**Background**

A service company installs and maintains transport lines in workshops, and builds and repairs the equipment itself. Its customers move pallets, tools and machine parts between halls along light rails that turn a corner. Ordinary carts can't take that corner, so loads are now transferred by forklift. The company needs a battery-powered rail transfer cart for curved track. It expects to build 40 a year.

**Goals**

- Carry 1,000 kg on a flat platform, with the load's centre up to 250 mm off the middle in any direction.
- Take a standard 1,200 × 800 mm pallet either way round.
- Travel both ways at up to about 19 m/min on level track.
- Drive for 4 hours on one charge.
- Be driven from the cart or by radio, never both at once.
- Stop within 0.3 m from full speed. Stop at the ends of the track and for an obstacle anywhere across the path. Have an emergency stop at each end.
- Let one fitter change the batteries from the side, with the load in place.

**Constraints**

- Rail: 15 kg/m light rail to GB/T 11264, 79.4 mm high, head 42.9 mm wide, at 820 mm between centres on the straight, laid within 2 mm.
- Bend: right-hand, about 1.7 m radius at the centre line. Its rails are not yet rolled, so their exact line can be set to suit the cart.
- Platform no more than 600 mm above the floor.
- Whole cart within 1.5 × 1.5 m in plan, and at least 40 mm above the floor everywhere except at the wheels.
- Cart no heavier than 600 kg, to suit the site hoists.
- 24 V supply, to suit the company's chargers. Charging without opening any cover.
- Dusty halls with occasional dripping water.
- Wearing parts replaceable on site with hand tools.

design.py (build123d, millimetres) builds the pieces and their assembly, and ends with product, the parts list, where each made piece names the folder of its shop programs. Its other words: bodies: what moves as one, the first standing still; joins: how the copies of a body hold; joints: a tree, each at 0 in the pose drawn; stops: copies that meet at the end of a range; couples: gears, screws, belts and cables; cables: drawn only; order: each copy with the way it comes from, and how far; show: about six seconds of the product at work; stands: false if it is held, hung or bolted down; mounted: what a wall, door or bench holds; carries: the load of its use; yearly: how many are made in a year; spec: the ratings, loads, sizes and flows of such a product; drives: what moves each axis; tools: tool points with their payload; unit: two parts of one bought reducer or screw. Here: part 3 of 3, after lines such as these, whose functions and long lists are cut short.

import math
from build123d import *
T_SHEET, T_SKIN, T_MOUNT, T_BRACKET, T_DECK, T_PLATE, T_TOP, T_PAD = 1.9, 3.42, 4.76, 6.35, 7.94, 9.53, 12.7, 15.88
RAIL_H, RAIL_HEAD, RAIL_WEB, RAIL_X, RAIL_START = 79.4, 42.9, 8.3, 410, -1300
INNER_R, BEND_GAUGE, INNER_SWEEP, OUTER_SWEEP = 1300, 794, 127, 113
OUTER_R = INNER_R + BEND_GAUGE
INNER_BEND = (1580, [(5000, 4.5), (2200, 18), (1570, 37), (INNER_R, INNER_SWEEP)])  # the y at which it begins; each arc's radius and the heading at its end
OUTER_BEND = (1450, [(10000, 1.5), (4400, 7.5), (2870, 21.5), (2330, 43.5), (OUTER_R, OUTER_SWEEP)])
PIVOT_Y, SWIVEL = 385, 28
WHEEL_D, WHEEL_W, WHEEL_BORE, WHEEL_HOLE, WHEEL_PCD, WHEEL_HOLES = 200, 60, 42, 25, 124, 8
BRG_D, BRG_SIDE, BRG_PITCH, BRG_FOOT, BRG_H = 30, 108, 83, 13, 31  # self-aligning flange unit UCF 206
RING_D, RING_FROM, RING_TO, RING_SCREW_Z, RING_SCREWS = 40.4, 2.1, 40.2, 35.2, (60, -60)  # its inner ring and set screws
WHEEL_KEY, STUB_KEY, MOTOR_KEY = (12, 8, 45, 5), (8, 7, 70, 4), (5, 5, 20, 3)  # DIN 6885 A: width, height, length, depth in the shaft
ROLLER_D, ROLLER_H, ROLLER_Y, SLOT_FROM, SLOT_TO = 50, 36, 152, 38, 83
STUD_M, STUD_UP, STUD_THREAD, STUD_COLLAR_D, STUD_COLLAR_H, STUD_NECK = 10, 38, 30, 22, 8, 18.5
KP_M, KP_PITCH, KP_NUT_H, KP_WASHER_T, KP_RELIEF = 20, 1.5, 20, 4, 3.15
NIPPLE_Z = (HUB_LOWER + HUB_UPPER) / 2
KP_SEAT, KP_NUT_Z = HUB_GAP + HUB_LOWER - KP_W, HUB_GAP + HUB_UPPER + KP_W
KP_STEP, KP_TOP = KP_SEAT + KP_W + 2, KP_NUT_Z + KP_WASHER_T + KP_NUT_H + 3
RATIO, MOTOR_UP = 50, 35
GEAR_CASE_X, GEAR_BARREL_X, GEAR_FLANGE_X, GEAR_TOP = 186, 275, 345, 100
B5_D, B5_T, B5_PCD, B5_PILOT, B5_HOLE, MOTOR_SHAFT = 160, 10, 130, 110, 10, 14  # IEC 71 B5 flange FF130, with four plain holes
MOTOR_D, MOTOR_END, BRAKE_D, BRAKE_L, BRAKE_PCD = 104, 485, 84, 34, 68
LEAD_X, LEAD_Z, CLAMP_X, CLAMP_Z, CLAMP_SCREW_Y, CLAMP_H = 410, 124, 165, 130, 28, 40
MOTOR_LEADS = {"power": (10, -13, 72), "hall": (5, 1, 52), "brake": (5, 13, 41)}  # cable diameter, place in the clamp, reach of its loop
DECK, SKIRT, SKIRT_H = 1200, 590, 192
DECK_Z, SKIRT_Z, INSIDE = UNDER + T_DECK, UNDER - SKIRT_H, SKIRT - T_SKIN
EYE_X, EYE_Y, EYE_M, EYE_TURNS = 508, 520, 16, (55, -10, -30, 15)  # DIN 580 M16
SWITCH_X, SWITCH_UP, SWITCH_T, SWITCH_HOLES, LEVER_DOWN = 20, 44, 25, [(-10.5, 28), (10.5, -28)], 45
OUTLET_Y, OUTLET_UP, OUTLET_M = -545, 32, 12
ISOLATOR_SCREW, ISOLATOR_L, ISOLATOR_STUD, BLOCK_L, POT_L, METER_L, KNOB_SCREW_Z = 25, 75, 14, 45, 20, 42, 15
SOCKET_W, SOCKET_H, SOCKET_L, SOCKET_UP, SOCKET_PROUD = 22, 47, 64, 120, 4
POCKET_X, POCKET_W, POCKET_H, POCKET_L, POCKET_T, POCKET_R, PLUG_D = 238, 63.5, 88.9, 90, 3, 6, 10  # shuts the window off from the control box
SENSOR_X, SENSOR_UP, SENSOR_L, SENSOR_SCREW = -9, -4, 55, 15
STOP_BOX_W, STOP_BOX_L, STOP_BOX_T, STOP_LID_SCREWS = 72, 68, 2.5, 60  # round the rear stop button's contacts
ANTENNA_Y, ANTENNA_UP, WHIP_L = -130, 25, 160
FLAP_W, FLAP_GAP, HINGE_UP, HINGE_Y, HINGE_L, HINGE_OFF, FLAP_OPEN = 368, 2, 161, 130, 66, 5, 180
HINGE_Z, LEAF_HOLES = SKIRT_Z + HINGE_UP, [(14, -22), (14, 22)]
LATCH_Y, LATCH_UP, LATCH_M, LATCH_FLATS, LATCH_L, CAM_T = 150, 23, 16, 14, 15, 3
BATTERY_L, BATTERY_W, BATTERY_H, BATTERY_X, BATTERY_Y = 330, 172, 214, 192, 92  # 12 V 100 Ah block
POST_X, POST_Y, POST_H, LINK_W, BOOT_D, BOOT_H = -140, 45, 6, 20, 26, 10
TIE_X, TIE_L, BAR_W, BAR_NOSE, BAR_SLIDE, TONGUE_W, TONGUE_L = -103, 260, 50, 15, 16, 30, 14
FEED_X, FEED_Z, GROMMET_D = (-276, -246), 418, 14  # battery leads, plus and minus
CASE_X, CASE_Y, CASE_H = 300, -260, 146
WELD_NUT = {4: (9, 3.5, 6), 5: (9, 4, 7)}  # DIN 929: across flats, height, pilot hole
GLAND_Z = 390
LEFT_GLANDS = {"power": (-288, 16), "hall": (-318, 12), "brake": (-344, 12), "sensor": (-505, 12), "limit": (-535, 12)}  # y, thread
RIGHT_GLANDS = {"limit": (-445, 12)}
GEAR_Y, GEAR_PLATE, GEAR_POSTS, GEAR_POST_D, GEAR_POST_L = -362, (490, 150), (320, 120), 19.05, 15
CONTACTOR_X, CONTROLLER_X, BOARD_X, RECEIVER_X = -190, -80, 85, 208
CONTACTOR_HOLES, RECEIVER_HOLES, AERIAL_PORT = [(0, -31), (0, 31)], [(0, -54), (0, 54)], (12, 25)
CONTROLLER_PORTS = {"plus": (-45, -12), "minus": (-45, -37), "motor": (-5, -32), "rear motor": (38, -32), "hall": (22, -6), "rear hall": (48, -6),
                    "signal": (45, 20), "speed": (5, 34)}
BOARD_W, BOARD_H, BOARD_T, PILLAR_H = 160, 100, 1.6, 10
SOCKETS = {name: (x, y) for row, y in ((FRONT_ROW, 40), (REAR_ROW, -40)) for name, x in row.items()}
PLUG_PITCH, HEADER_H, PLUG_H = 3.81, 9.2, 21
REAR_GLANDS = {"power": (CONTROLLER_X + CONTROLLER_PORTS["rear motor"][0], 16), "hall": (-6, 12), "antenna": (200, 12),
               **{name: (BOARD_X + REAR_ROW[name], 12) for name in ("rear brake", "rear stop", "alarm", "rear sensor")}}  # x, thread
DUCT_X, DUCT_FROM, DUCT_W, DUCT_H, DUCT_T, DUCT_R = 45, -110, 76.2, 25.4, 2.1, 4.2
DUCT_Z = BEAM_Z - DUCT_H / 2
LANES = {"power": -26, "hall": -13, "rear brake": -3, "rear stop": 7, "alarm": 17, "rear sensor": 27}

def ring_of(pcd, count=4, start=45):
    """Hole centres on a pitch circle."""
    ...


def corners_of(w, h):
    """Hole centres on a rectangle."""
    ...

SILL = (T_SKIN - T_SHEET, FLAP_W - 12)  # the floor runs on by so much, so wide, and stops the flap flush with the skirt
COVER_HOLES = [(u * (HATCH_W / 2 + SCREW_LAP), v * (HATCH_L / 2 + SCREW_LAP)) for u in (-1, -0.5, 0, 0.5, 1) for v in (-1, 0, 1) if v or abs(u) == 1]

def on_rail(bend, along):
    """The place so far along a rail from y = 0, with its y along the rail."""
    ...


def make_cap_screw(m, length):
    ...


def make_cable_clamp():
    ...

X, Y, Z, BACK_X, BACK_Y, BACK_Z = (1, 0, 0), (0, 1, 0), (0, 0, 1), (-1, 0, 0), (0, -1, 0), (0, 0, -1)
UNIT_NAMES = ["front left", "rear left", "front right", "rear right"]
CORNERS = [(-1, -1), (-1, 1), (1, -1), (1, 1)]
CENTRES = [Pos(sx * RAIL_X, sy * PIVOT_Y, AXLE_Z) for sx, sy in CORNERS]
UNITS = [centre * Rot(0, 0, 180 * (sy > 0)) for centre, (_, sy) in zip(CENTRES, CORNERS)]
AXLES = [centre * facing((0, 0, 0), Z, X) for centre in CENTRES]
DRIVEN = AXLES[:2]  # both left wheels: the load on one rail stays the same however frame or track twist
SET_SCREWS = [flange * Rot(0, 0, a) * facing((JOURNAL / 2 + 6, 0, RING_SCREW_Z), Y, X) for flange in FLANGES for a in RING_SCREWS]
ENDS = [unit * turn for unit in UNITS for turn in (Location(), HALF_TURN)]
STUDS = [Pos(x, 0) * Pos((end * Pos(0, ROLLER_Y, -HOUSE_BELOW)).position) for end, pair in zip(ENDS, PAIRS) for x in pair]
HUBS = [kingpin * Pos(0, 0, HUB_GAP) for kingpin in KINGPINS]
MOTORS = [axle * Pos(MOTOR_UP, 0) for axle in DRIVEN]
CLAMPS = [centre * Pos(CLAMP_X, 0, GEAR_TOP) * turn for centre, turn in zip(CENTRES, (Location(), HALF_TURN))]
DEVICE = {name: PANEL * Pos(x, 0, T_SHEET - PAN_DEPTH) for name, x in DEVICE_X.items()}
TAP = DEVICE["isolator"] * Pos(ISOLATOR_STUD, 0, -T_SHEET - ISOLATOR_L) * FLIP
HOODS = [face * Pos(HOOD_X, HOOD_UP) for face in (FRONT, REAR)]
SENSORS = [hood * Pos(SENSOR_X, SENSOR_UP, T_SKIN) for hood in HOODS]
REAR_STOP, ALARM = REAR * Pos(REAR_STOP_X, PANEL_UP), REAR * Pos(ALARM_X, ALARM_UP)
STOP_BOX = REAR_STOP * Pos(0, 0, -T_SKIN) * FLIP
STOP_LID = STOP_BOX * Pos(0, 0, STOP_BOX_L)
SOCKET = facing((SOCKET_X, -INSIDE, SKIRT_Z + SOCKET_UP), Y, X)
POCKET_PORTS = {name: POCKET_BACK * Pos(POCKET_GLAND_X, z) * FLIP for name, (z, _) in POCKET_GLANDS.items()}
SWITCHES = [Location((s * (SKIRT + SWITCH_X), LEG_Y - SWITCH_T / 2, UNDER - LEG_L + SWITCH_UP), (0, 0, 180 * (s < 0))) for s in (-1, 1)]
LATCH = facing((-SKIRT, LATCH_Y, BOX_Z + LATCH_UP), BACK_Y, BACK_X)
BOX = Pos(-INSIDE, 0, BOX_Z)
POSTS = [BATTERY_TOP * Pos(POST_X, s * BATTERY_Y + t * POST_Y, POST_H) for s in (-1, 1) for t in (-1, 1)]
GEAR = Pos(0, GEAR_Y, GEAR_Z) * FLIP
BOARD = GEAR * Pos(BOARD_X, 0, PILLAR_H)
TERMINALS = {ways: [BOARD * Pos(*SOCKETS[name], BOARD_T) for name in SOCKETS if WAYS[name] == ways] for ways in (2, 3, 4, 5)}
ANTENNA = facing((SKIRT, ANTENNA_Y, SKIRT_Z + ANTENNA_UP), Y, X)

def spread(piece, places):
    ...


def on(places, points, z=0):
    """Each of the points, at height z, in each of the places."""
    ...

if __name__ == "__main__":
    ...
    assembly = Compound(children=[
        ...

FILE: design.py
        *spread(make_cap_screw(5, 40), on(MOTORS, ring_of(BRAKE_PCD, 3, 60), MOTOR_END + BRAKE_L)),  # Brake screw
        *spread(make_cable_clamp(), CLAMPS),  # Cable clamp
        *spread(make_cap_screw(5, 50), on(CLAMPS, [(0, -CLAMP_SCREW_Y), (0, CLAMP_SCREW_Y)], CLAMP_H)),  # Clamp screw
    ])


# ================================================================ the product
YELLOW, BLACK, BLUE, GREY = "#f5d010 paint", "black paint", "#2f6fc8 paint", "#565c60 paint"
S235, C45, CRMO = "mild steel S235", "steel C45", "alloy steel 42CrMo4"


def made(material, finish, *names):
    return {name: {"folder": name.lower().replace(" ", "_"), "material": material, "finish": finish} for name in names}


def bought(name, material, finish, grams=None, threads=(), **more):
    return {"bought": name, "material": material, "finish": finish, **({"grams": grams} if grams else {}), **({"threads": list(threads)} if threads else {}), **more}


def thread(male, d, pitch, z0, z1, x=0, y=0):
    return {"male": male, "d": d, "pitch": pitch, "from": [x, y, z0], "to": [x, y, z1]}


GEARBOX = f"shaft-mounted helical gearbox {RATIO}:1, 200 N m, hollow output {BRG_D}, IEC 71 B5 input"
DRIVE_MOTOR = "brushless DC motor 24 V 250 W 1500 rpm 13 A, Hall sensors, IEC 71 B5"
BRAKE = "spring-applied brake 24 V 11 W 2 N m, hand release"
FLANGE_UNIT = "self-aligning flange bearing unit UCF 206, bore 30, sealed"
SWITCH, LATCH_UNIT, HINGE = "limit switch ME-8108, adjustable roller lever, spring return, 5 A", "quarter-turn latch M16 with detent", "friction butt hinge 66 x 44, 4 N m"
SENSOR_UNIT = "diffuse photoelectric sensor 24 V 1 W, 0.3 to 3 m, relay output, IP66"

pieces = {
    **made(S235, YELLOW, "Deck", "Front skirt", "Rear skirt", "Left skirt", "Right skirt", "Long beam", "Cross beam", "Rib", "Pivot pad", "Eye boss", "Left leg", "Right leg",
           "Stop pin", "Socket tab", "Flap", "Left wall", "Right wall", "Rear wall", "Cover ledge", "Gear post", "Case cover", "Cable duct", "Cable hanger"),
    **made(S235, BLACK, "Cheek", "Drive cheek", "End wall", "Top plate", "Bracket plate", "Roller shelf", "Gusset", "Battery box", "Box back", "Battery bar", "Torque post",
           "Socket pocket", "Pocket back"),
    **made("foam", "black rubber", "Cover gasket"),
    **made("rubber EPDM", "black rubber", "Battery pad"),
    **made(S235, "blackened steel", "Hub shim", "Roller spacer", "End washer"),
    **made("steel DC01", BLUE, "Panel frame", "Panel pan", "Hood"),
    **made(S235, BLUE, "Hood plate"),
    **made(S235, "zinc steel", "Gear plate"),
    **made(C45, "blackened steel", "Swivel hub", "Drive shaft", "Idle shaft"),
    "Kingpin": {**made(C45, "blackened steel", "Kingpin")["Kingpin"], "threads": [thread(True, KP_M, KP_PITCH, KP_TOP, KP_NUT_Z + 1)]},
    "Roller stud": {**made(CRMO, "zinc steel", "Roller stud")["Roller stud"], "threads": [thread(True, STUD_M, 1.5, STUD_UP, STUD_UP - STUD_THREAD)]},
    **made(CRMO, "blackened steel", "Wheel"),
    **made("bearing steel 100Cr6", "steel", "Guide roller"),
    **made("copper", "tin", "Battery link"),
    **made("FR4", "green", "Interlock board"),
    "Outer rail": bought(f"light rail 15 kg/m GB/T 11264, supplied rolled to a template, easing into R{OUTER_R}", "steel", "#5a4036 paint"),
    "Inner rail": bought(f"light rail 15 kg/m GB/T 11264, supplied rolled to a template, easing into R{INNER_R}", "steel", "#5a4036 paint"),

    **{name: {"bought": size} for size, names in {
        "ISO7045 M3x6": ["Board screw"], "ISO7045 M3x8": ["Hood screw"], "ISO7045 M3x10": ["Sensor screw"], "ISO7045 M4x8": ["Cam screw"],
        "ISO7045 M4x10": ["Panel screw", "Isolator screw", "Alarm screw", "Lid screw"], "ISO4762 M4x8": ["Gear screw"], "ISO4762 M4x10": ["Controller screw"], "ISO4762 M5x10": ["Cover screw"],
        "ISO4762 M4x30": ["Switch screw", "Socket screw"], "ISO4762 M5x40": ["Brake screw"], "ISO4762 M5x50": ["Clamp screw"], "ISO10511 M3": ["Flap nut"],
        "ISO4762 M6x12": ["Plate screw"], "ISO4762 M10x25": ["Kingpin screw"], "ISO4762 M12x30": ["Hub screw"], "ISO4017 M8x12": ["Post bolt"],
        "ISO4017 M8x35": ["Motor bolt"], "ISO7089 M8": ["Motor washer", "Tie washer"], "ISO7040 M8": ["Motor nut"], "ISO4017 M10x40": ["Gearbox bolt"], "ISO4762 M10x30": ["End screw"],
        "ISO4035 M8": ["Antenna nut"], "ISO4035 M10": ["Isolator nut"], "DIN315 M8": ["Wing nut"], "ISO4026 M4x8": ["Knob screw"], "ISO4026 M6x6": ["Bearing set screw"]}.items() for name in names},
    **{name: bought("hexagon bolt with captive washer ISO 10644 M10 x 25, 8.8", "steel", "blackened steel", threads=[thread(True, 10, 1.5, 0, -23)]) for name in ("Bracket bolt", "Bearing bolt")},
    "Stud nut": bought("self-locking nut DIN 982 M10, full height, class 10", "steel", "zinc steel", threads=[thread(False, STUD_M, 1.5, 0, 8.4)]),
    "Bush washer": bought("washer ISO 7093 M10, 10.5 x 30 x 2.5", "steel", "zinc steel"),
    "Stud washer": bought("hardened serrated washer M10, 10.5 x 22 x 2", "spring steel", "zinc steel"),
    "Hinge screw": {"bought": "ISO7045 M3x6", "finish": YELLOW},
    "Flap screw": {"bought": "ISO7045 M3x8", "finish": YELLOW},
    **{name: bought(f"weld nut DIN 929 M{m}", S235, YELLOW, threads=[thread(False, m, pitch, 0, WELD_NUT[m][1])]) for name, m, pitch in (("Panel nut", 4, 0.7), ("Cover nut", 5, 0.8))},
    "Tie bolt": bought(f"hexagon bolt DIN 601 M8 x {TIE_L}, 4.6, unplated", S235, "blackened steel", threads=[thread(True, 8, 1.25, 41 - TIE_L, -TIE_L)]),
    "Lifting eye": bought("lifting eye bolt DIN 580 M16", "steel", "zinc steel", threads=[thread(True, EYE_M, 2, 0, -27)]),
    "Circlip": bought("circlip DIN 471 15 x 1", "spring steel", "blackened steel", flexible=True),
    **{name: bought("sealed ball bearing 6002-2RS, 15 x 32 x 9", "steel", "steel", grams) for name, grams in (("Roller bearing inner", 10), ("Roller bearing outer", 22))},
    "Wheel bearing outer": bought(FLANGE_UNIT, "cast iron", BLACK, 930),
    "Wheel bearing inner": bought(FLANGE_UNIT, "steel", "steel", 170, [{"male": False, "d": 6, "pitch": 1, **{end: [round(d / 2 * f(math.radians(a)), 3) for f in (math.cos, math.sin)] + [RING_SCREW_Z]
                                                                        for end, d in (("from", RING_D), ("to", BRG_D))}} for a in RING_SCREWS]),
    "Swivel bearing cone": bought("cone and rollers of tapered roller bearing 32010 X, 50 x 80 x 20", "steel", "steel", 240),
    "Swivel bearing cup": bought("cup of tapered roller bearing 32010 X, 50 x 80 x 20", "steel", "steel", 130),
    "Lip seal": bought("shaft seal DIN 3760 A 60 x 80 x 8", "rubber NBR", "black rubber"),
    "Kingpin washer": bought("washer ISO 7093 M20, 21 x 60 x 4, 300 HV", "steel", "zinc steel"),
    "Kingpin nut": bought("self-locking nut DIN 985 M20 x 1.5", "steel", "zinc steel", threads=[thread(False, KP_M, KP_PITCH, 0, KP_NUT_H)]),
    "Torque bush": bought("bonded rubber and steel bush 10 x 25 x 20, sleeve 24 long", "steel", "blackened steel", 35),
    "Grease nipple": bought("grease nipple DIN 71412 A M6", "steel", "zinc steel", threads=[thread(True, 6, 1, 0, -6)]),
    **{name: bought(f"parallel key DIN 6885 A {key[0]} x {key[1]} x {key[2]}", "steel", "steel") for name, key in (("Wheel key", WHEEL_KEY), ("Stub key", STUB_KEY), ("Motor key", MOTOR_KEY))},
    "Gear case": bought(GEARBOX, "cast iron", GREY, 10500, [{"male": False, "d": 5, "pitch": 0.8, "from": [GEAR_TOP, y, CLAMP_X], "to": [GEAR_TOP - 14, y, CLAMP_X]} for y in (-CLAMP_SCREW_Y, CLAMP_SCREW_Y)]),
    "Gear output": bought(GEARBOX, "steel", "steel", 600),
    "Gear input": bought(GEARBOX, "steel", "steel", 460),
    "Motor stator": bought(DRIVE_MOTOR, "aluminium", "#26282a paint", 4800, [thread(False, 5, 0.8, MOTOR_END, MOTOR_END - 10, x, y) for x, y in ring_of(BRAKE_PCD, 3, 60)]),
    "Motor rotor": bought(DRIVE_MOTOR, "steel", "steel", 1700),
    "Brake body": bought(BRAKE, "steel", "zinc steel", 1100),
    "Brake disc": bought(BRAKE, "steel", "dark grey plastic", 80),
    "Cable clamp": bought("three-way cable clamp block", "PP", "black plastic"),
    "Fixed leaf": bought(HINGE, "mild steel S235", YELLOW),
    "Moving leaf": bought(HINGE, "mild steel S235", YELLOW),
    "Latch barrel": bought(LATCH_UNIT, "zinc", YELLOW, threads=[thread(True, LATCH_M, 1, 0, 0.2 - LATCH_L)]),
    "Latch spindle": bought(LATCH_UNIT, "zinc", YELLOW, threads=[thread(False, 4, 0.7, 0.2 - LATCH_L - CAM_T, 8 - LATCH_L)]),
    "Latch nut": bought("latch nut M16 x 1", "steel", "zinc steel", threads=[thread(False, LATCH_M, 1, 0, 4)]),
    "Latch cam": bought("flat latch cam 27 mm", "steel", "zinc steel"),
    "Battery": bought("sealed lead-acid battery 12 V 100 Ah, M8 posts", "ABS", "dark grey plastic", 30000,
                      [thread(False, 8, 1.25, BATTERY_H + POST_H, BATTERY_H + POST_H - 14, POST_X, s * POST_Y) for s in (-1, 1)]),
    "Main fuse": bought("battery post fuse 60 A 58 V in its holder", "PA6", "red plastic", 70),
    "Cable lug": bought("cable lug 10 mm2 M8 with insulated barrel", "copper", "tin"),
    "Post boot": bought("battery terminal boot M8", "rubber EPDM", "black rubber"),
    "Link cover": bought("battery link shroud, two M8 posts", "rubber EPDM", "black rubber"),
    "Control fuse": bought("self-resetting fuse 3 A 32 V in a holder for an M10 stud", "PA6", "red plastic", 15),
    "Running alarm": bought("flashing lamp with sounder 24 V 3 W, 90 dB, IP65", "PC", "#d81e1e plastic", 110),
    "Contactor": bought("DC contactor 24 V 80 A, coil 7 W", "PA6", "black plastic", 350),
    "Motor controller": bought("two-channel brushless motor controller 24 V, 2 x 15 A rated, 2 x 25 A peak, with ramps and brake output", "aluminium", "aluminium", 800),
    "Radio receiver": bought("radio remote receiver 24 V 2 W, forward, reverse and stop relays, sold with its handset", "ABS", "#e08a1e plastic", 220),
    "Antenna": bought("bulkhead elbow whip antenna 433 MHz", "ABS", "black plastic", 20, [thread(True, 8, 1.25, 0, -12)]),
    **{f"Terminal {ways}P": bought(f"plug-in terminal MC 1.5, {ways} poles at {PLUG_PITCH}, 8 A, header and keyed plug", "PA6", "green plastic", 1.2 * ways) for ways in TERMINALS},
    "Board pillar": bought("hexagon spacer M3 x 10, male and female", "brass", "brass", threads=[thread(True, 3, 0.5, 0, -5), thread(False, 3, 0.5, PILLAR_H, PILLAR_H - 7)]),
    **{f"{name} gland": bought(f"cable gland M{m} x 1.5, IP68, sealed under its shoulder, for {d} mm cable", "PA6", "black plastic", threads=[thread(True, m, 1.5, 0, -8)])
       for name, m, d in (("Small", 12, 5), ("Supply", 16, 7), ("Large", 16, 10))},
    **{f"{name} gland nut": bought(f"gland lock nut M{m} x 1.5", "PA6", "black plastic", threads=[thread(False, m, 1.5, 0, 4)]) for name, m in (("Small", 12), ("Large", 16))},
    "Grommet": bought("rubber grommet 7.5 x 14", "rubber", "black rubber"),
    "Blind grommet": bought(f"blind rubber grommet for a {PLUG_D} mm hole", "rubber", "black rubber"),
    "Stop box": bought(f"push-button enclosure {STOP_BOX_W} x {STOP_BOX_W}, one 22 mm hole, brass inserts M4, IP65", "ABS", "light grey plastic", 80,
                       [thread(False, 4, 0.7, STOP_BOX_L, STOP_BOX_L - 12, x, y) for x, y in corners_of(STOP_LID_SCREWS, STOP_LID_SCREWS)]),
    "Stop lid": bought("lid of that enclosure, with its foamed-in seal", "ABS", "light grey plastic", 15),
    "Charging socket": bought("two-pole battery connector 120 A with a pilot contact that the plug opens", "PC", "light grey plastic", 110),
    "Isolator": bought("battery isolator switch ED125, 125 A", "PA6", "black plastic", 450,
                       [thread(True, 8, 1.25, 30, 42)] + [thread(True, 10, 1.5, -T_SHEET - ISOLATOR_L - 16, -T_SHEET - ISOLATOR_L, s * ISOLATOR_STUD) for s in (-1, 1)]
                       + [thread(False, 4, 0.7, -T_SHEET, -T_SHEET - 10, 0, s * ISOLATOR_SCREW) for s in (-1, 1)]),
    "Isolator knob": bought("mushroom knob 56 mm M8", "PA6", "#d81e1e plastic", 30, [thread(False, 8, 1.25, 30, 44)]),
    "Emergency stop": bought("emergency stop head 40 mm, twist release, 22 mm", "PA6", "#d81e1e plastic", 45, [thread(True, 22, 1.5, 0, -14)]),
    **{f"{name} selector": bought(f"selector head 22 mm, {action}", "PA6", "black plastic", 30, [thread(True, 22, 1.5, 0, -14)])
       for name, action in (("Power", "three positions, stays put: panel, off, radio"), ("Direction", "three positions, springs back to the middle"))},
    "Contact block": bought("switch contact block 24 V 6 A, two make and one break contact, 22 mm collar", "PA6", "dark grey plastic", 45, [thread(False, 22, 1.5, 0, -14)]),
    "Speed potentiometer": bought("potentiometer 5 k 2 W", "steel", "zinc steel", 35, [thread(True, 10, 0.75, -T_SHEET, 7)]),
    "Potentiometer nut": bought("panel nut M10 x 0.75", "brass", "nickel", threads=[thread(False, 10, 0.75, 0, 3)]),
    "Speed knob": bought("pointer knob 38 mm for a 6 mm spindle", "bakelite", "black plastic", 15, [{"male": False, "d": 4, "pitch": 0.7, "from": [13, 0, KNOB_SCREW_Z], "to": [3, 0, KNOB_SCREW_Z]}]),
    "Battery meter": bought("battery meter 24 V 0.5 W, 52 mm", "ABS", "black plastic", 70, [thread(True, 52, 1.5, 0, -20)]),
    "Meter ring": bought("gauge ring nut M52 x 1.5", "ABS", "black plastic", threads=[thread(False, 52, 1.5, 0, 8)]),
    "Obstacle sensor": bought(SENSOR_UNIT, "ABS", "black plastic", 80, [thread(False, 3, 0.5, 0, 8, 0, s * SENSOR_SCREW) for s in (-1, 1)]),
    "Sensor window": bought(SENSOR_UNIT, "acrylic", "#e02020 plastic", 2),
    "Limit switch": bought(SWITCH, "zinc", "#3c4046 paint", 130),
    "Switch lever": bought(SWITCH, "steel", "zinc steel", 35),
}


def copy(name, *numbers):
    return [f"{name}-{n}" for n in numbers or (1,)]


def every(name, count):
    return copy(name, *range(1, count + 1))


def share(name, k, count=1):
    """The copies that belong to the k-th of several like groups."""
    return copy(name, *range(k * count + 1, (k + 1) * count + 1))


def point(place, x=0, y=0, z=0):
    return [round(v, 3) for v in (place * Pos(x, y, z)).position]


def way(place, direction):
    return [round(b - a, 3) for a, b in zip(point(place), point(place, *direction))]


def put(names, direction=None, travel=40):
    return {"put": names, **({"from": list(direction), "travel": travel} if direction else {})}


def led(names, *moves):
    """A step whose way in is several straight moves, given from its place outward."""
    return {"put": names, "path": moves}


def group(name, *steps):
    return {"group": name, "steps": list(steps)}


def copies_in(steps):
    return [name for step in steps for name in (copies_in(step["steps"]) if "group" in step else step["put"]) if name[0] != "@"]


def joined(kind, one, others):
    return [[one, other, kind] for other in others]


CHEEK_NAMES = ["Drive cheek-1", "Cheek-1", "Drive cheek-2", *every("Cheek", 6)[1:]]
SHAFT_NAMES = every("Drive shaft", 2) + every("Idle shaft", 2)
SKIRT_NAMES = ["Left skirt-1", "Right skirt-1", "Front skirt-1", "Rear skirt-1"]
WALL_NAMES = ["Left wall-1", "Right wall-1", "Rear wall-1"]
TERMINAL_NAMES = [name for ways, places in TERMINALS.items() for name in every(f"Terminal {ways}P", len(places))]
track = ["Outer rail-1", "Inner rail-1"]
bodies, joins, joints, stops, order = {}, [], [], [], []

# The frame is MAG welded upside down on the deck; its cut edges are broken before it is blasted and painted.
# Every screw of the wheel units and the drive is set with medium threadlocker; the roller studs (40 N m), kingpins and motor bolts have self-locking nuts.
# A drive shaft is pushed inboard until its shoulder meets the inner ring, and only then are the set screws tightened.
# The lip seal waits on its land while the lower cone is pressed on; a split ring backs it as the hub comes down over it.
joins += joined("weld", "Deck-1", every("Eye boss", 4) + every("Gear post", 4) + every("Long beam", 2) + every("Cross beam", 3) + every("Rib", 4) + SKIRT_NAMES + WALL_NAMES)
for k in range(2):
    joins += joined("weld", f"Long beam-{k + 1}", share("Pivot pad", k, 2) + share("Rib", k, 2) + every("Cross beam", 3) + SKIRT_NAMES[2:])
    joins += joined("weld", SKIRT_NAMES[k], SKIRT_NAMES[2:] + share("Rib", k, 2) + [("Left leg-1", "Right leg-1")[k]])
    joins += joined("weld", WALL_NAMES[k], ["Front skirt-1", "Rear wall-1"])
joins += joined("weld", "Cover ledge-1", WALL_NAMES + every("Cover nut", len(COVER_HOLES)))
joins += joined("weld", "Battery box-1", ["Long beam-1", "Left skirt-1", "Box back-1", "Tie bolt-1"])
joins += joined("weld", "Cable duct-1", copy("Cross beam", 2, 3)) + [["Deck-1", "Cable hanger-1", "weld"]]
joins += joined("weld", "Front skirt-1", ["Socket tab-1", "Socket pocket-1", "Cover ledge-1", *every("Panel nut", 4)]) + [["Socket pocket-1", "Pocket back-1", "weld"]]
joins += [["Panel frame-1", "Panel pan-1", "weld"], ["Hood plate-1", "Hood-1", "weld"], ["Hood plate-2", "Hood-2", "weld"]]
joins += [["Post boot-1", "Post bolt-1", "press"], ["Post boot-2", "Post bolt-4", "press"]] + joined("press", "Link cover-1", copy("Post bolt", 2, 3))
joins += joined("solder", "Interlock board-1", TERMINAL_NAMES)
joins += joined("snap", "Battery box-1", every("Grommet", 2)) + joined("snap", "Socket pocket-1", every("Blind grommet", 2))
joins += [["Case cover-1", "Cover gasket-1", "glue"], ["Battery bar-1", "Battery pad-1", "glue"]]
order += [group("ledge", put(copy("Cover ledge")), put(every("Cover nut", len(COVER_HOLES)), BACK_Z, 10))]
order += [group("front skirt", put(copy("Front skirt")), put(["Socket tab-1", *every("Panel nut", 4)], Y), put(copy("Socket pocket"), Y, 60), put(copy("Pocket back"), Y))]
order += [group("frame", put(copy("Deck")), put(every("Eye boss", 4) + every("Gear post", 4), BACK_Z), put(every("Long beam", 2), BACK_Z, 80), put(every("Pivot pad", 4), BACK_Z),
                put(every("Cross beam", 3), BACK_Z, 100), put(every("Rib", 4), BACK_Z, 160), put(WALL_NAMES[2:], BACK_Z, 160), put(WALL_NAMES[:2], BACK_Z, 160),
                put(SKIRT_NAMES[:2], BACK_Z, 200), put(copy("Rear skirt"), BACK_Z, 200), put(["@front skirt"], BACK_Y, 110), put(["@ledge"], BACK_Z, 60),
                put(copy("Battery box"), BACK_Z, 150), put(copy("Box back"), X),
                put(copy("Left leg"), BACK_X), put(copy("Right leg"), X), put(every("Stop pin", 4), BACK_Z), put(["Cable duct-1", "Cable hanger-1"], BACK_Z, 200), put(copy("Tie bolt"), BACK_Z, 250))]

for k, (name, unit, axle) in enumerate(zip(UNIT_NAMES, UNITS, AXLES)):
    top, wheel, shaft, kingpin, hub = f"Top plate-{k + 1}", f"Wheel-{k + 1}", SHAFT_NAMES[k], f"Kingpin-{k + 1}", f"Swivel hub-{k + 1}"
    cheeks, walls, inward, outward = CHEEK_NAMES[2 * k:2 * k + 2], share("End wall", k, 2), way(axle, Z), way(axle, BACK_Z)
    cones, cups = share("Swivel bearing cone", k, 2), share("Swivel bearing cup", k, 2)
    inner, outer, posts = share("Wheel bearing inner", k, 2), share("Wheel bearing outer", k, 2), share("Torque post", k, 2) if k < len(DRIVEN) else []
    housing = bodies[f"housing {name}"] = [top, kingpin, *cheeks, *walls, *posts, *cones, *outer, *share("Kingpin washer", k), *share("Kingpin nut", k), *share("Kingpin screw", k, 4),
                                           *share("Bearing bolt", k, 8), *share("Bracket bolt", k, 8)]
    bodies[f"wheel {name}"] = [wheel, shaft, *inner, *share("Wheel key", k), *share("Bearing set screw", k, 4)]
    joins += joined("weld", top, cheeks + walls) + [[cheek, wall, "weld"] for cheek in cheeks for wall in walls] + joined("weld", cheeks[0], posts)
    joins += [[shaft, wheel, "press"], [kingpin, cones[0], "press"]] + joined("press", hub, cups + share("Lip seal", k)) + [[f"Pivot pad-{k + 1}", f"Stop pin-{k + 1}", "weld"]]
    joints.append({"name": f"wheel {name}", "type": "hinge", "on": f"housing {name}", "moves": f"wheel {name}", "at": point(unit), "axis": BACK_X})
    brackets = []
    for e in (2 * k, 2 * k + 1):
        plate, shelf, gussets, rollers = f"Bracket plate-{e + 1}", f"Roller shelf-{e + 1}", share("Gusset", e, 2), []
        housing += [plate, shelf, *gussets]
        joins += joined("weld", plate, [shelf] + gussets) + joined("weld", shelf, gussets)
        for r in (2 * e, 2 * e + 1):
            stud, roller, clip = f"Roller stud-{r + 1}", f"Guide roller-{r + 1}", f"Circlip-{r + 1}"
            races, rings = share("Roller bearing inner", r, 2), share("Roller bearing outer", r, 2)
            housing += [stud, clip, *races, *share("Roller spacer", r), *share("Stud washer", r), *share("Stud nut", r)]
            bodies[f"roller {r + 1}"] = [roller, *rings]
            joins += joined("press", roller, rings) + [[clip, stud, "snap"]]
            joints.append({"name": f"roller {r + 1}", "type": "hinge", "on": f"housing {name}", "moves": f"roller {r + 1}", "at": point(STUDS[r], z=-ROLLER_H / 2), "axis": Z})
            order.append(group(f"roller {r + 1}", put([roller]), put([races[0], rings[0]], Z, 15), put(share("Roller spacer", r), BACK_Z, 30),
                               put([races[1], rings[1]], BACK_Z, 20), put([stud], Z), put([clip], BACK_Z, 10)))
            rollers.append(put([f"@roller {r + 1}"], BACK_Z, 50))
        order.append(group(f"bracket {e + 1}", put([plate]), put([shelf], way(ENDS[e], Y)), put(gussets, way(ENDS[e], Y)), *rollers,
                           put(share("Stud washer", e, 2), Z), put(share("Stud nut", e, 2), Z)))
        brackets += [put([f"@bracket {e + 1}"], way(ENDS[e], Y)), put(share("Bracket bolt", e, 4), way(ENDS[e], Y))]
    bearings = [step for c, side in enumerate((inward, outward)) for step in (put([inner[c], outer[c]], side, 110), put(share("Bearing bolt", 2 * k + c, 4), side))]
    bearings += [put([f"Bearing set screw-{n + 1}"], way(SET_SCREWS[n], Z), 10) for n in range(4 * k, 4 * k + 4)]
    order += [group(f"wheel set {k + 1}", put([shaft]), put(share("Wheel key", k), Z, 15), put([wheel], inward, 260))]
    order += [group(f"hub {k + 1}", put([hub]), put([cups[0]], BACK_Z), put([cups[1]], Z, 50), put(share("Grease nipple", k), way(unit, BACK_Y), 15))]
    order += [group(f"unit {k + 1}", put([top]), put(cheeks, BACK_Z), put(walls, BACK_Z, 200), *([put(posts, inward, 15)] if posts else []),
                    put([f"@wheel set {k + 1}"], BACK_Z, 200), *bearings, put([kingpin], Z), put(share("Kingpin screw", k, 4), Z),
                    put(share("Lip seal", k), Z, 110), put([cones[0]], Z, 100), put([f"@hub {k + 1}"], Z, 110), put([cones[1]], Z, 60),
                    put(share("Kingpin washer", k), Z), put(share("Kingpin nut", k), Z), put(share("Hub shim", k), Z, 15), *brackets)]

fit_motors = []
for k, (name, motor) in enumerate(zip(UNIT_NAMES, MOTORS)):
    case, output, pinion, stator, rotor, key, brake, disc, clamp = (f"{piece}-{k + 1}" for piece in (
        "Gear case", "Gear output", "Gear input", "Motor stator", "Motor rotor", "Motor key", "Brake body", "Brake disc", "Cable clamp"))
    bolts, washers, nuts, bushes = share("Motor bolt", k, 4), share("Motor washer", k, 4), share("Motor nut", k, 4), share("Torque bush", k, 2)
    bodies[f"housing {name}"] += [case, stator, brake, clamp, *bolts, *washers, *nuts, *bushes, *share("Bush washer", k, 2), *share("Gearbox bolt", k, 2),
                                  *share("Brake screw", k, 3), *share("Clamp screw", k, 2)]
    bodies[f"wheel {name}"] += [output, *share("Stub key", k), *share("End washer", k), *share("End screw", k)]
    bodies[f"rotor {name}"] = [rotor, key, pinion, disc]
    joins += joined("press", case, bushes)
    joints.append({"name": f"rotor {name}", "type": "hinge", "on": f"housing {name}", "moves": f"rotor {name}", "at": point(motor, z=LEAD_X), "axis": BACK_X})
    order += [group(f"motor {k + 1}", put([stator, rotor]), put([key], Z, 10), put([brake, disc], X), put(share("Brake screw", k, 3), X, 50)),
              group(f"gearbox {k + 1}", put([case, output, pinion]), put(bushes, BACK_X, 30), put([clamp], Z), put(share("Clamp screw", k, 2), Z, 60))]
    fit_motors += [put([f"@motor {k + 1}"], X), *(led([bolt], (-37, 0, 0), way(motor, (x / 2, y / 2, 0))) for bolt, (x, y) in zip(bolts, ring_of(B5_PCD))),
                   *(led(names, (200, 0, 0), (0, 0, -200)) for names in (washers, nuts))]
bodies["flap"] = ["Flap-1", "Latch barrel-1", "Latch nut-1", *every("Moving leaf", 2), *every("Flap screw", 4), *every("Flap nut", 4)]
bodies["latch"] = ["Latch spindle-1", "Latch cam-1", "Cam screw-1"]
bodies["left lever"], bodies["right lever"] = copy("Switch lever", 1), copy("Switch lever", 2)

order += [
    group("board", put(copy("Interlock board")), put(TERMINAL_NAMES, BACK_Z, 15)),
    group("gear", put(copy("Gear plate")), put(["Contactor-1", "Motor controller-1", "Radio receiver-1"], BACK_Z), put(every("Gear screw", 4) + every("Controller screw", 4), BACK_Z),
          put(every("Board pillar", 6), BACK_Z), put(["@board"], BACK_Z), put(every("Board screw", 6), BACK_Z)),
    group("panel", put(copy("Panel frame")), put(copy("Panel pan"), Y), put(["Isolator-1", "Speed potentiometer-1"], Y, 60), put(every("Isolator screw", 2) + copy("Potentiometer nut"), BACK_Y, 60),
          put(copy("Control fuse"), Y, 20), put(every("Isolator nut", 2), Y, 20), put(copy("Speed knob"), BACK_Y), put(copy("Knob screw"), X, 15),
          put(["Isolator knob-1", "Emergency stop-1", "Battery meter-1", "Power selector-1", "Direction selector-1"], BACK_Y, 90), put(every("Contact block", 3) + copy("Meter ring"), Y, 60)),
    *(group(f"hood {k + 1}", put(share("Hood plate", k)), put(share("Hood", k), way(hood, Z)), put(share("Obstacle sensor", k) + share("Sensor window", k), way(hood, Z), 70),
            put(share("Sensor screw", k, 2), way(hood, BACK_Z))) for k, hood in enumerate(HOODS)),
    group("flap", put(copy("Flap")), put(every("Fixed leaf", 2) + every("Moving leaf", 2), BACK_X), put(every("Flap screw", 4), BACK_X), put(every("Flap nut", 4), X),
          put(["Latch barrel-1", "Latch spindle-1"], BACK_X), put(copy("Latch nut"), X), put(copy("Latch cam"), X), put(copy("Cam screw"), X)),
    group("cover", put(copy("Case cover")), put(copy("Cover gasket"), Z)),
    group("stop lid", put(copy("Stop lid")), put(copy("Small gland", 16), BACK_Y, 15), put(copy("Small gland nut", 16), Y, 15)),
    group("bar", put(copy("Battery bar")), put(copy("Battery pad"), BACK_Z)),
    group("cart", put(["@frame"]), put(copy("Charging socket"), BACK_Y, 70), *(led(every(name, 2), (-70, 0, 0), (0, 40, 0), (0, 0, -150)) for name in ("Socket screw", "Blind grommet")),
          *(led(names, (0, 15, 0), (-40, 0, 0), (0, 0, -150)) for names in (copy("Supply gland", 4), ["Supply gland-3", "Small gland-17"])),
          put(copy("Small gland", 1, 2, 3, 4) + copy("Large gland", 1), BACK_X, 15), led(copy("Small gland nut", 1, 2) + copy("Large gland nut", 1), (70, 0, 0), (0, -30, 0), (0, 0, -120)),
          led(copy("Small gland nut", 3, 4), (70, 0, 0), (0, 0, -120)), put(copy("Small gland", 5), X, 15), led(copy("Small gland nut", 5), (-70, 0, 0), (0, 0, -120)),
          put(copy("Supply gland", 1, 2) + copy("Large gland", 2) + copy("Small gland", *range(8, 14)), Y, 15),
          led(copy("Large gland nut", 4, 5), (0, -50, 0), (60, 0, 0), (0, 0, -150)), led(copy("Large gland nut", 2) + copy("Small gland nut", *range(8, 14)), (0, -50, 0), (0, 0, -150)),
          put(copy("Large gland", 3) + copy("Small gland", 14, 15), BACK_X, 15), put(copy("Large gland nut", 3) + copy("Small gland nut", 14, 15), X),
          put(copy("Antenna"), X), put(copy("Antenna nut"), BACK_X),
          put(copy("Small gland", 6), X), put(copy("Small gland nut", 6), BACK_X), put(copy("Small gland", 7), BACK_X), put(copy("Small gland nut", 7), X),
          led(every("Grommet", 2), (0, 15, 0), (-360, 0, 0)),
          led(["@gear"], (0, 0, -5), (0, -15, 0), (0, 0, -200)), put(every("Plate screw", 4), BACK_Z, 200),
          put(["@panel", "@hood 1"], BACK_Y, 150), put(every("Panel screw", 4) + share("Hood screw", 0, 4), BACK_Y),
          put(["@hood 2", "Emergency stop-2", "Running alarm-1"], Y), put(share("Hood screw", 1, 4) + every("Alarm screw", 2), Y), put(copy("Stop box"), BACK_Y), put(copy("Contact block", 4), BACK_Y, 80),
          put(["@stop lid"], BACK_Y), put(every("Lid screw", 4), BACK_Y), put(["@cover"], BACK_Z, 60), put(every("Cover screw", len(COVER_HOLES)), BACK_Z, 60),
          put(every("Limit switch", 2) + every("Switch lever", 2), BACK_Y), put(every("Switch screw", 4), BACK_Y),
          put(["@unit 1"], BACK_Z, 150), put(share("Hub screw", 0, 4), BACK_Z, 320), put(["@unit 2"], BACK_Z, 150), put(share("Hub screw", 1, 4), BACK_Z, 320),
          put(["@unit 3"], BACK_Z, 150), put(share("Hub screw", 2, 4), BACK_Z, 320), put(["@unit 4"], BACK_Z, 150), put(share("Hub screw", 3, 4), BACK_Z, 320),
          led(every("Stub key", 2), (0, 0, 10), (130, 0, 0), (0, 0, -150)), put(["@gearbox 1", "@gearbox 2"], X, 150), put(every("End washer", 2), BACK_Z, 70),
          led(every("End screw", 2), (40, 0, 0), (0, 0, -70)), put(every("Bush washer", 4), X, 20), put(every("Gearbox bolt", 4), X, 45), *fit_motors, put(every("Lifting eye", 4), Z),
          put(every("Battery", 2), BACK_X, 380), led(["@bar"], (-BAR_SLIDE, 0, 0), (0, 0, 12), (0, 35, 0), (-380, 0, 0)),
          led(copy("Tie washer"), (0, 0, 28), (-120, 0, 0)), led(copy("Wing nut"), (0, 0, 26), (-120, 0, 0)),
          led(["Battery link-1", "Main fuse-1", "Cable lug-1"], (0, 0, 5), (-140, 0, 0)), led(every("Post bolt", 4), (0, 0, 15), (-80, 0, 0)),
          led(every("Post boot", 2) + copy("Link cover"), (0, 0, 15), (-80, 0, 0)),
          {**led(["@flap"], (0, 0, 8), (-40, 0, 0)), "turn": {"at": point(BOX, -SILL[0]), "axis": BACK_Y, "angle": 3}}, put(every("Hinge screw", 4), BACK_X)),
    put(track),
    put(["@cart"], Z, 100),
]
moving = {name for names in bodies.values() for name in names}
bodies = {"track": track, "frame": [name for name in copies_in(order) if name not in moving and name not in track], **bodies}


def wheel_turn(distance):
    return round(math.degrees(distance / (WHEEL_D / 2)), 2)


TURN_R, TURN_BACK, SLIDE_END = 1204, 180, 2100
OFF_TRACK = {"wheel front left": wheel_turn(RAIL_START - DECK)}
joints.append({"name": "travel", "type": "turn-slide", "on": "track", "moves": "housing rear right", "at": [TURN_R + RAIL_X, PIVOT_Y - TURN_BACK, RAIL_H], "axis": Y, "about": BACK_Z,
               "range": {"slide": [RAIL_START - 3 * DECK, SLIDE_END], "turn": [0, OUTER_SWEEP - 6]}, "lifts_off": True, "comes_out": True,
               "after": {"wheel front left": wheel_turn(RAIL_START - 3 * DECK)}})
for k, name in enumerate(UNIT_NAMES):
    ends = ("housing rear right", "frame") if name == "rear right" else ("frame", f"housing {name}")
    joints.append({"name": f"swivel {name}", "type": "hinge", "on": ends[0], "moves": ends[1], "at": point(HUBS[k], z=NIPPLE_Z), "axis": BACK_Z, "range": [-SWIVEL, SWIVEL], "after": OFF_TRACK})
    stops += [{"joint": f"swivel {name}", "at": s * SWIVEL, "between": [f"Top plate-{k + 1}", f"Stop pin-{k + 1}"]} for s in (-1, 1)]
stops += [{"joint": "flap", "at": 0, "between": ["Flap-1", "Battery box-1"]}, {"joint": "flap", "at": FLAP_OPEN, "between": ["Flap-1", "Deck-1"]}]
joints += [
    {"name": "flap", "type": "hinge", "on": "frame", "moves": "flap", "at": [-SKIRT - HINGE_OFF, 0, HINGE_Z], "axis": Y, "range": [0, FLAP_OPEN], "after": {"latch": 90}, "holds_by": ["Fixed leaf-1", "Moving leaf-1"]},
    {"name": "latch", "type": "hinge", "on": "flap", "moves": "latch", "at": point(LATCH), "axis": BACK_X, "range": [0, 90], "holds_by": ["Latch barrel-1", "Latch spindle-1"]},
    *({"name": f"{side} lever", "type": "hinge", "on": "frame", "moves": f"{side} lever", "at": point(SWITCHES[k], z=-LEVER_DOWN), "axis": X, "range": [-45, 45],
       "holds_by": [f"Limit switch-{k + 1}", f"Switch lever-{k + 1}"]} for k, side in enumerate(("left", "right"))),
]


def guided(along):
    """Kingpin and heading of a right-hand housing whose middle is so far along the inner rail."""
    back, ahead = (on_rail(INNER_BEND, along + s * ROLLER_Y).position + Vector(RAIL_X, 0) for s in (-1, 1))
    chord = ahead - back
    return back + chord / 2, math.atan2(chord.X, chord.Y)


def steered(kingpin, side):
    """Heading of a left housing whose close pair is ahead of its kingpin (side 1) or behind it, and how far along the outer rail it has come."""
    along = kingpin.Y
    for _ in range(8):
        pair = Pos(-RAIL_X, 0) * on_rail(OUTER_BEND, along + side * ROLLER_Y)
        along += (pair.inverse() * Pos(kingpin)).position.Y + side * ROLLER_Y
    tiller = (pair.position - kingpin) * side
    return math.atan2(tiller.X, tiller.Y), along


def in_bend(along):
    """The joints' values when the rear right housing has come so far along the inner rail."""
    lead = guided(along)[0]
    behind = along - 2 * PIVOT_Y
    for _ in range(6):
        behind += (lead - guided(behind)[0]).length - 2 * PIVOT_Y
    trail, trail_heading = guided(behind)
    yaw = math.atan2((lead - trail).X, (lead - trail).Y)
    across = Vector(-math.cos(yaw), math.sin(yaw)) * 2 * RAIL_X
    (rear_heading, rear_run), (front_heading, _) = steered(lead + across, -1), steered(trail + across, 1)
    turn = math.acos((TURN_R + RAIL_X - lead.X) / math.hypot(TURN_R, TURN_BACK)) - math.atan2(TURN_BACK, TURN_R)
    angles = {"travel.turn": turn, "swivel rear right": yaw - turn, "swivel front right": trail_heading - yaw, "swivel rear left": rear_heading - yaw, "swivel front left": front_heading - yaw}
    straight = lead.Y - PIVOT_Y + TURN_BACK * (1 - math.cos(turn)) - TURN_R * math.sin(turn)
    runs = (straight, rear_run - PIVOT_Y, behind + PIVOT_Y, along - PIVOT_Y)
    return {**{f"wheel {name}": wheel_turn(run) for name, run in zip(UNIT_NAMES, runs)}, **{name: round(math.degrees(a), 2) for name, a in angles.items()}}


BEND_Y = INNER_BEND[0]
BEND_MARKS = [*range(BEND_Y - ROLLER_Y, BEND_Y + 1500, 70), *range(BEND_Y + 1600, BEND_Y + 2600, 140)]
SHOW_SPEED = 600
show = [{"move": in_bend(b), "seconds": round((b - a) / SHOW_SPEED, 2), "steady": True} for a, b in zip([PIVOT_Y, *BEND_MARKS], BEND_MARKS)]


def cable(d, *corners, finish="black rubber"):
    """A cable by the corners of its way, each rounded to 3.4 diameters. A body's name before a corner holds from there on."""
    body, marks = "frame", []
    for corner in corners:
        if isinstance(corner, str):
            body = corner
        else:
            marks.append((body, Vector(*corner)))
    legs = [(b - a).normalized() for (_, a), (_, b) in zip(marks, marks[1:])]
    through = [(*marks[0], legs[0])]
    for (body, at), before, after in zip(marks[1:], legs, legs[1:]):
        reach = 3.4 * d * math.tan(math.radians(before.get_angle(after)) / 2)
        through += [(body, at - before * reach, before), (body, at + after * reach, after)] if reach > 0.1 else [(body, at, before)]
    through.append((*marks[-1], legs[-1]))
    return {"d": d, "finish": finish, "through": [[body, [round(v, 1) for v in at], [round(v, 3) for v in heading]] for body, at, heading in through]}


def from_board(name, z, pole=0):
    """A lead's first corners: its plug on the interlock board, and down to the height at which it runs."""
    x, y, top = point(BOARD * Pos(pole * PLUG_PITCH / 2, 0), *SOCKETS[name], BOARD_T + PLUG_H)
    return (x, y, top), (x, y, z)


def port(name, z=58):
    x, y = CONTROLLER_PORTS[name]
    return point(GEAR, CONTROLLER_X + x, y, z)


def to_port(name, z):
    x, y, top = port(name)
    return (x, y, z), (x, y, top)


def to_panel(socket, name, depth, lane):
    """A control lead from the board, along a lane behind the panel, into the back of a device."""
    x, y, z = point(DEVICE[name], z=-depth)
    plug, down = from_board(socket, z)
    return cable(4, plug, down, (plug[0], lane, z), (x, lane, z), (x, y, z), finish="grey rubber")


def to_motor(k, name):
    """From its last gland, in a free loop beside the kingpin that is long enough for both stops, through the clamp on the gearbox and along the drive."""
    _, lane, reach = MOTOR_LEADS[name]
    side = -CORNERS[k][1]
    y, past, gland_y, turn_x = side * lane, side * 21, side * LEFT_GLANDS[name][0], -CASE_X - reach
    clamp = point(CENTRES[k], CLAMP_X, y, CLAMP_Z)
    end = [(LEAD_X - 8, past, LEAD_Z - 6), (MOTOR_END + 20, past, LEAD_Z - 6), (MOTOR_END + 20, past, MOTOR_UP + 36)] if name == "brake" else [(LEAD_X, y, LEAD_Z - 6)]
    return ((-CASE_X, gland_y, GLAND_Z), (turn_x, gland_y, GLAND_Z), (turn_x, gland_y, clamp[2]), f"housing {UNIT_NAMES[k]}", (turn_x + 0.3 * reach, *clamp[1:]), clamp,
            point(CENTRES[k], GEAR_FLANGE_X + 25, y, LEAD_Z), *(point(CENTRES[k], *p) for p in end))


def to_rear(name, turn_y):
    """Out through a gland in the control box's rear wall, along the duct, and on to where it turns off."""
    x, lane = REAR_GLANDS[name][0], DUCT_X + LANES[name]
    return (x, CASE_Y, GLAND_Z), (x, CASE_Y + 50, GLAND_Z), (lane, DUCT_FROM - 25, DUCT_Z), (lane, turn_y, DUCT_Z)


def to_rear_motor(gland, name):
    y = -LEFT_GLANDS[name][0]
    return *to_rear(gland, y), (60 - CASE_X, y, GLAND_Z), *to_motor(1, name)


def to_rear_skirt(name, turn_y, end):
    return cable(5, *from_board(name, GLAND_Z), *to_rear(name, turn_y), (end[0], turn_y + 30, end[2]), end)


def from_socket(name, height):
    """From the back of the charging socket through its gland in the pocket's back."""
    back = SOCKET * Pos(SOCKET_L - T_SKIN - SOCKET_PROUD, height, -SOCKET_W / 2)
    return point(back), point(back, 7), point(POCKET_PORTS[name], z=-T_DECK - 7)


def to_switch(k):
    """Out through a gland in the side skirt, in a loop down the leg, into a limit switch."""
    s, z = (-1, 1)[k], SKIRT_Z + OUTLET_UP
    x, y, top = point(SWITCHES[k], z=41)
    return (s * (INSIDE - 50), OUTLET_Y, z), (s * (SKIRT + 18), OUTLET_Y, z), (s * (SKIRT + 36), OUTLET_Y + 6, z - 45), (x, y, top + 20), (x, y, top)


STUD_Z = point(DEVICE["isolator"])[2]
ISOLATOR_IN, ISOLATOR_OUT = (point(DEVICE["isolator"], s * ISOLATOR_STUD, 0, -T_SHEET - ISOLATOR_L - 16) for s in (-1, 1))
PLUS, MINUS, FUSE, LUG = port("plus"), port("minus"), point(POSTS[0], 52, 0, 12), point(POSTS[3], 35, 0, 5)

CHARGE_PLUS, CHARGE_MINUS, PILOT = (point(POCKET_PORTS[name], z=reach) for name, reach in (("plus", 52), ("minus", 197), ("pilot", 42)))
COIL, RADIO, AERIAL = point(GEAR, CONTACTOR_X + 28, 0, 29), point(GEAR, RECEIVER_X - 15, 0, 38), point(GEAR * Pos(RECEIVER_X, 0), *AERIAL_PORT, 38)
POT, EYE, TAPPED, WHIP = point(DEVICE["speed"], z=-T_SHEET - POT_L), point(SENSORS[0]), point(TAP, 10, 28, 7), point(ANTENNA, z=-12)
RED = "red rubber"

# Supply: traction 24 V, 26 A rated and 48 A peak, 10 mm2: batteries in series - 60 A fuse - isolator - contactor - controller - two motors (3 x 2.5 mm2 each).
#         control 24 V, 1.8 A, 0.75 mm2: isolator's output stud - 3 A fuse on that stud, reset by the isolator - interlock board. The meter reads it ahead of the board's diodes.
#         charging 29 V, 15 A, 10 mm2 to suit the 60 A fuse: socket to the battery side of the isolator and to minus.
# Stop chain: front stop button - rear stop button - charger pilot - power selector, which feeds either the panel's direction selector or the radio, never both.
#         The chosen station, the radio through its stop relay, holds the contactor's coil, the controller's key, the sensors and the brakes' supply.
# Forward: left limit switch - front sensor - relay K1 - controller.  Reverse: right limit switch - rear sensor - relay K2 - controller.
# Brakes and running alarm: relay K3, which the controller's brake output pulls in once the motors give torque, and drops after its ramp (0.3 m/s2) or on a trip.
# Hall sensors and speed potentiometer: straight to the controller. The leads to the rear motor, brake, stop button, alarm and sensor run in the duct.
# Each lead on a stud ends in a crimped lug, of which only the battery's is drawn; the radio's handset and the charger are left out
cables = [
    cable(7, FUSE, (FUSE[0] + 60, FUSE[1], FEED_Z), (FEED_X[0], FUSE[1], FEED_Z), (FEED_X[0], -340, FEED_Z), (ISOLATOR_IN[0], -410, STUD_Z), ISOLATOR_IN, finish=RED),
    cable(7, ISOLATOR_OUT, (ISOLATOR_OUT[0], -440, STUD_Z), (CONTACTOR_X, -400, STUD_Z), (CONTACTOR_X, GEAR_Y - 17, STUD_Z), finish=RED),
    cable(7, (CONTACTOR_X + 5, PLUS[1], STUD_Z), (PLUS[0] - 5, PLUS[1], STUD_Z), finish=RED),
    cable(7, LUG, (LUG[0] + 15, LUG[1], LUG[2]), (LUG[0] + 75, LUG[1], FEED_Z), (FEED_X[1], LUG[1], FEED_Z), (FEED_X[1], MINUS[1], FEED_Z), (MINUS[0] - 5, MINUS[1], FEED_Z)),
    cable(7, *from_socket("plus", 12), CHARGE_PLUS, (180, *CHARGE_PLUS[1:]), (100, ISOLATOR_IN[1] - 6, 452), (ISOLATOR_IN[0], ISOLATOR_IN[1] - 6, 452), (ISOLATOR_IN[0], ISOLATOR_IN[1] - 6, STUD_Z + 5), finish=RED),
    cable(7, *from_socket("minus", -12), CHARGE_MINUS, (MINUS[0], *CHARGE_MINUS[1:]), (MINUS[0], MINUS[1] + 5, CHARGE_MINUS[2])),
    cable(10, *to_port("motor", GLAND_Z - 4)[::-1], (-150, port("motor")[1], GLAND_Z - 4), (-230, LEFT_GLANDS["power"][0], GLAND_Z), *to_motor(0, "power")),
    cable(5, *to_port("hall", GLAND_Z + 10)[::-1], (-170, port("hall")[1], GLAND_Z + 10), (-250, LEFT_GLANDS["hall"][0], GLAND_Z), *to_motor(0, "hall")),
    cable(5, *from_board("brake", GLAND_Z - 12), (BOARD_X, -375, GLAND_Z - 12), (-200, -375, GLAND_Z - 12), (-260, LEFT_GLANDS["brake"][0], GLAND_Z), *to_motor(0, "brake")),
    cable(10, *to_port("rear motor", GLAND_Z)[::-1], *to_rear_motor("power", "power")),
    cable(5, *to_port("rear hall", GLAND_Z)[::-1], (REAR_GLANDS["hall"][0], -320, GLAND_Z), *to_rear_motor("hall", "hall")),
    cable(5, *from_board("rear brake", GLAND_Z), *to_rear_motor("rear brake", "brake")),
    cable(5, *from_board("rear stop", GLAND_Z), *to_rear("rear stop", 400), point(STOP_LID, z=60), point(STOP_BOX, z=STOP_BOX_T + BLOCK_L)),
    to_rear_skirt("alarm", 470, point(ALARM)),
    to_rear_skirt("rear sensor", 460, point(SENSORS[1])),
    cable(2.5, *from_board("supply", 408, -1), (-20, -428, 408), (-130, -428, 408), (-170, *TAPPED[1:]), TAPPED, finish=RED),
    cable(2.5, *from_board("supply", 398, 1), (10, -380, 398), (10, -285, 398), (MINUS[0], -285, 398), (MINUS[0], MINUS[1], 398), port("minus", 70)),
    cable(4, *from_board("coil", 428), (0, -300, 428), (-145, -300, 428), (-147, -335, COIL[2]), (-147, COIL[1], COIL[2]), COIL, finish="grey rubber"),
    cable(4, *from_board("controller", 405), *to_port("signal", 405), finish="grey rubber"),
    cable(5, *from_board("radio", 412), (*RADIO[:2], 412), RADIO, finish="grey rubber"),
    cable(5, AERIAL, (*AERIAL[:2], GLAND_Z), (REAR_GLANDS["antenna"][0], -310, GLAND_Z), (REAR_GLANDS["antenna"][0], ANTENNA_Y, GLAND_Z), (WHIP[0] - 80, ANTENNA_Y, GLAND_Z),
          (WHIP[0] - 30, *WHIP[1:]), WHIP),
    cable(5, *from_board("pilot", PILOT[2]), PILOT, *from_socket("pilot", -20)[::-1], finish="grey rubber"),
    cable(4, POT, (POT[0], -490, POT[2]), (port("speed")[0], -440, 402), *to_port("speed", 402), finish="grey rubber"),
    to_panel("power", "power", T_SHEET + BLOCK_L, -440),
    to_panel("stop", "stop", T_SHEET + BLOCK_L, -452),
    to_panel("direction", "direction", T_SHEET + BLOCK_L, -464),
    to_panel("meter", "meter", METER_L, -476),
    cable(5, *from_board("sensor", GLAND_Z), (0, -436, GLAND_Z), (-272, -436, GLAND_Z), (-272, LEFT_GLANDS["sensor"][0], GLAND_Z), (EYE[0], LEFT_GLANDS["sensor"][0], GLAND_Z),
          (EYE[0], 16 - INSIDE, EYE[2]), EYE),
    cable(5, *from_board("limit left", GLAND_Z - 8), (10, -446, GLAND_Z - 8), (-266, -446, GLAND_Z - 8), (-266, LEFT_GLANDS["limit"][0], GLAND_Z), (-345, LEFT_GLANDS["limit"][0], GLAND_Z), *to_switch(0)),
    cable(5, *from_board("limit right", GLAND_Z), (250, RIGHT_GLANDS["limit"][0], GLAND_Z), (345, RIGHT_GLANDS["limit"][0], GLAND_Z), *to_switch(1)),
]

product = {
    "name": "Battery rail transfer cart for curved track",
    "yearly": 40,
    "pieces": pieces,
    "bodies": bodies,
    "joins": joins,
    "joints": joints,
    "stops": stops,
    "couples": [
        *({"follows": f"rotor {name}", "drive": f"wheel {name}", "ratio": -RATIO, "between": [f"Gear input-{k + 1}", f"Gear output-{k + 1}"], "unit": True} for k, name in enumerate(UNIT_NAMES[:2])),
        {"follows": "travel.slide", "drive": "wheel front left", "between": ["Outer rail-1", "Wheel-1"], "friction": True, "ratio": round(math.radians(WHEEL_D / 2), 4)},
    ],
    # Each motor gives 1.6 N m rated and 2.9 N m at the current limit, through 50:1 at 0.87; both get the same voltage, so they share the load.
    "drives": [{"joint": f"wheel {name}", "by": [f"Motor stator-{k + 1}", f"Motor rotor-{k + 1}"], "rated": 69, "peak": 125, "speed": 180, "brake": True} for k, name in enumerate(UNIT_NAMES[:2])],
    "tools": [{"on": "Deck-1", "at": [0, 0, DECK_Z], "payload_kg": 1000}],
    "carries": [{"on": ["Deck-1"], "newtons": 9810}],
    "stands": False,
    "mounted": track,  # the rails are clamped to the floor on site and the cart stands on them by its weight; the clamps are left out
    "cables": cables,
    "order": order,
    "show": show,
    "spec": {"grams": 660000, "volts": 24, "watts": 600, "run_hours": 4},
}
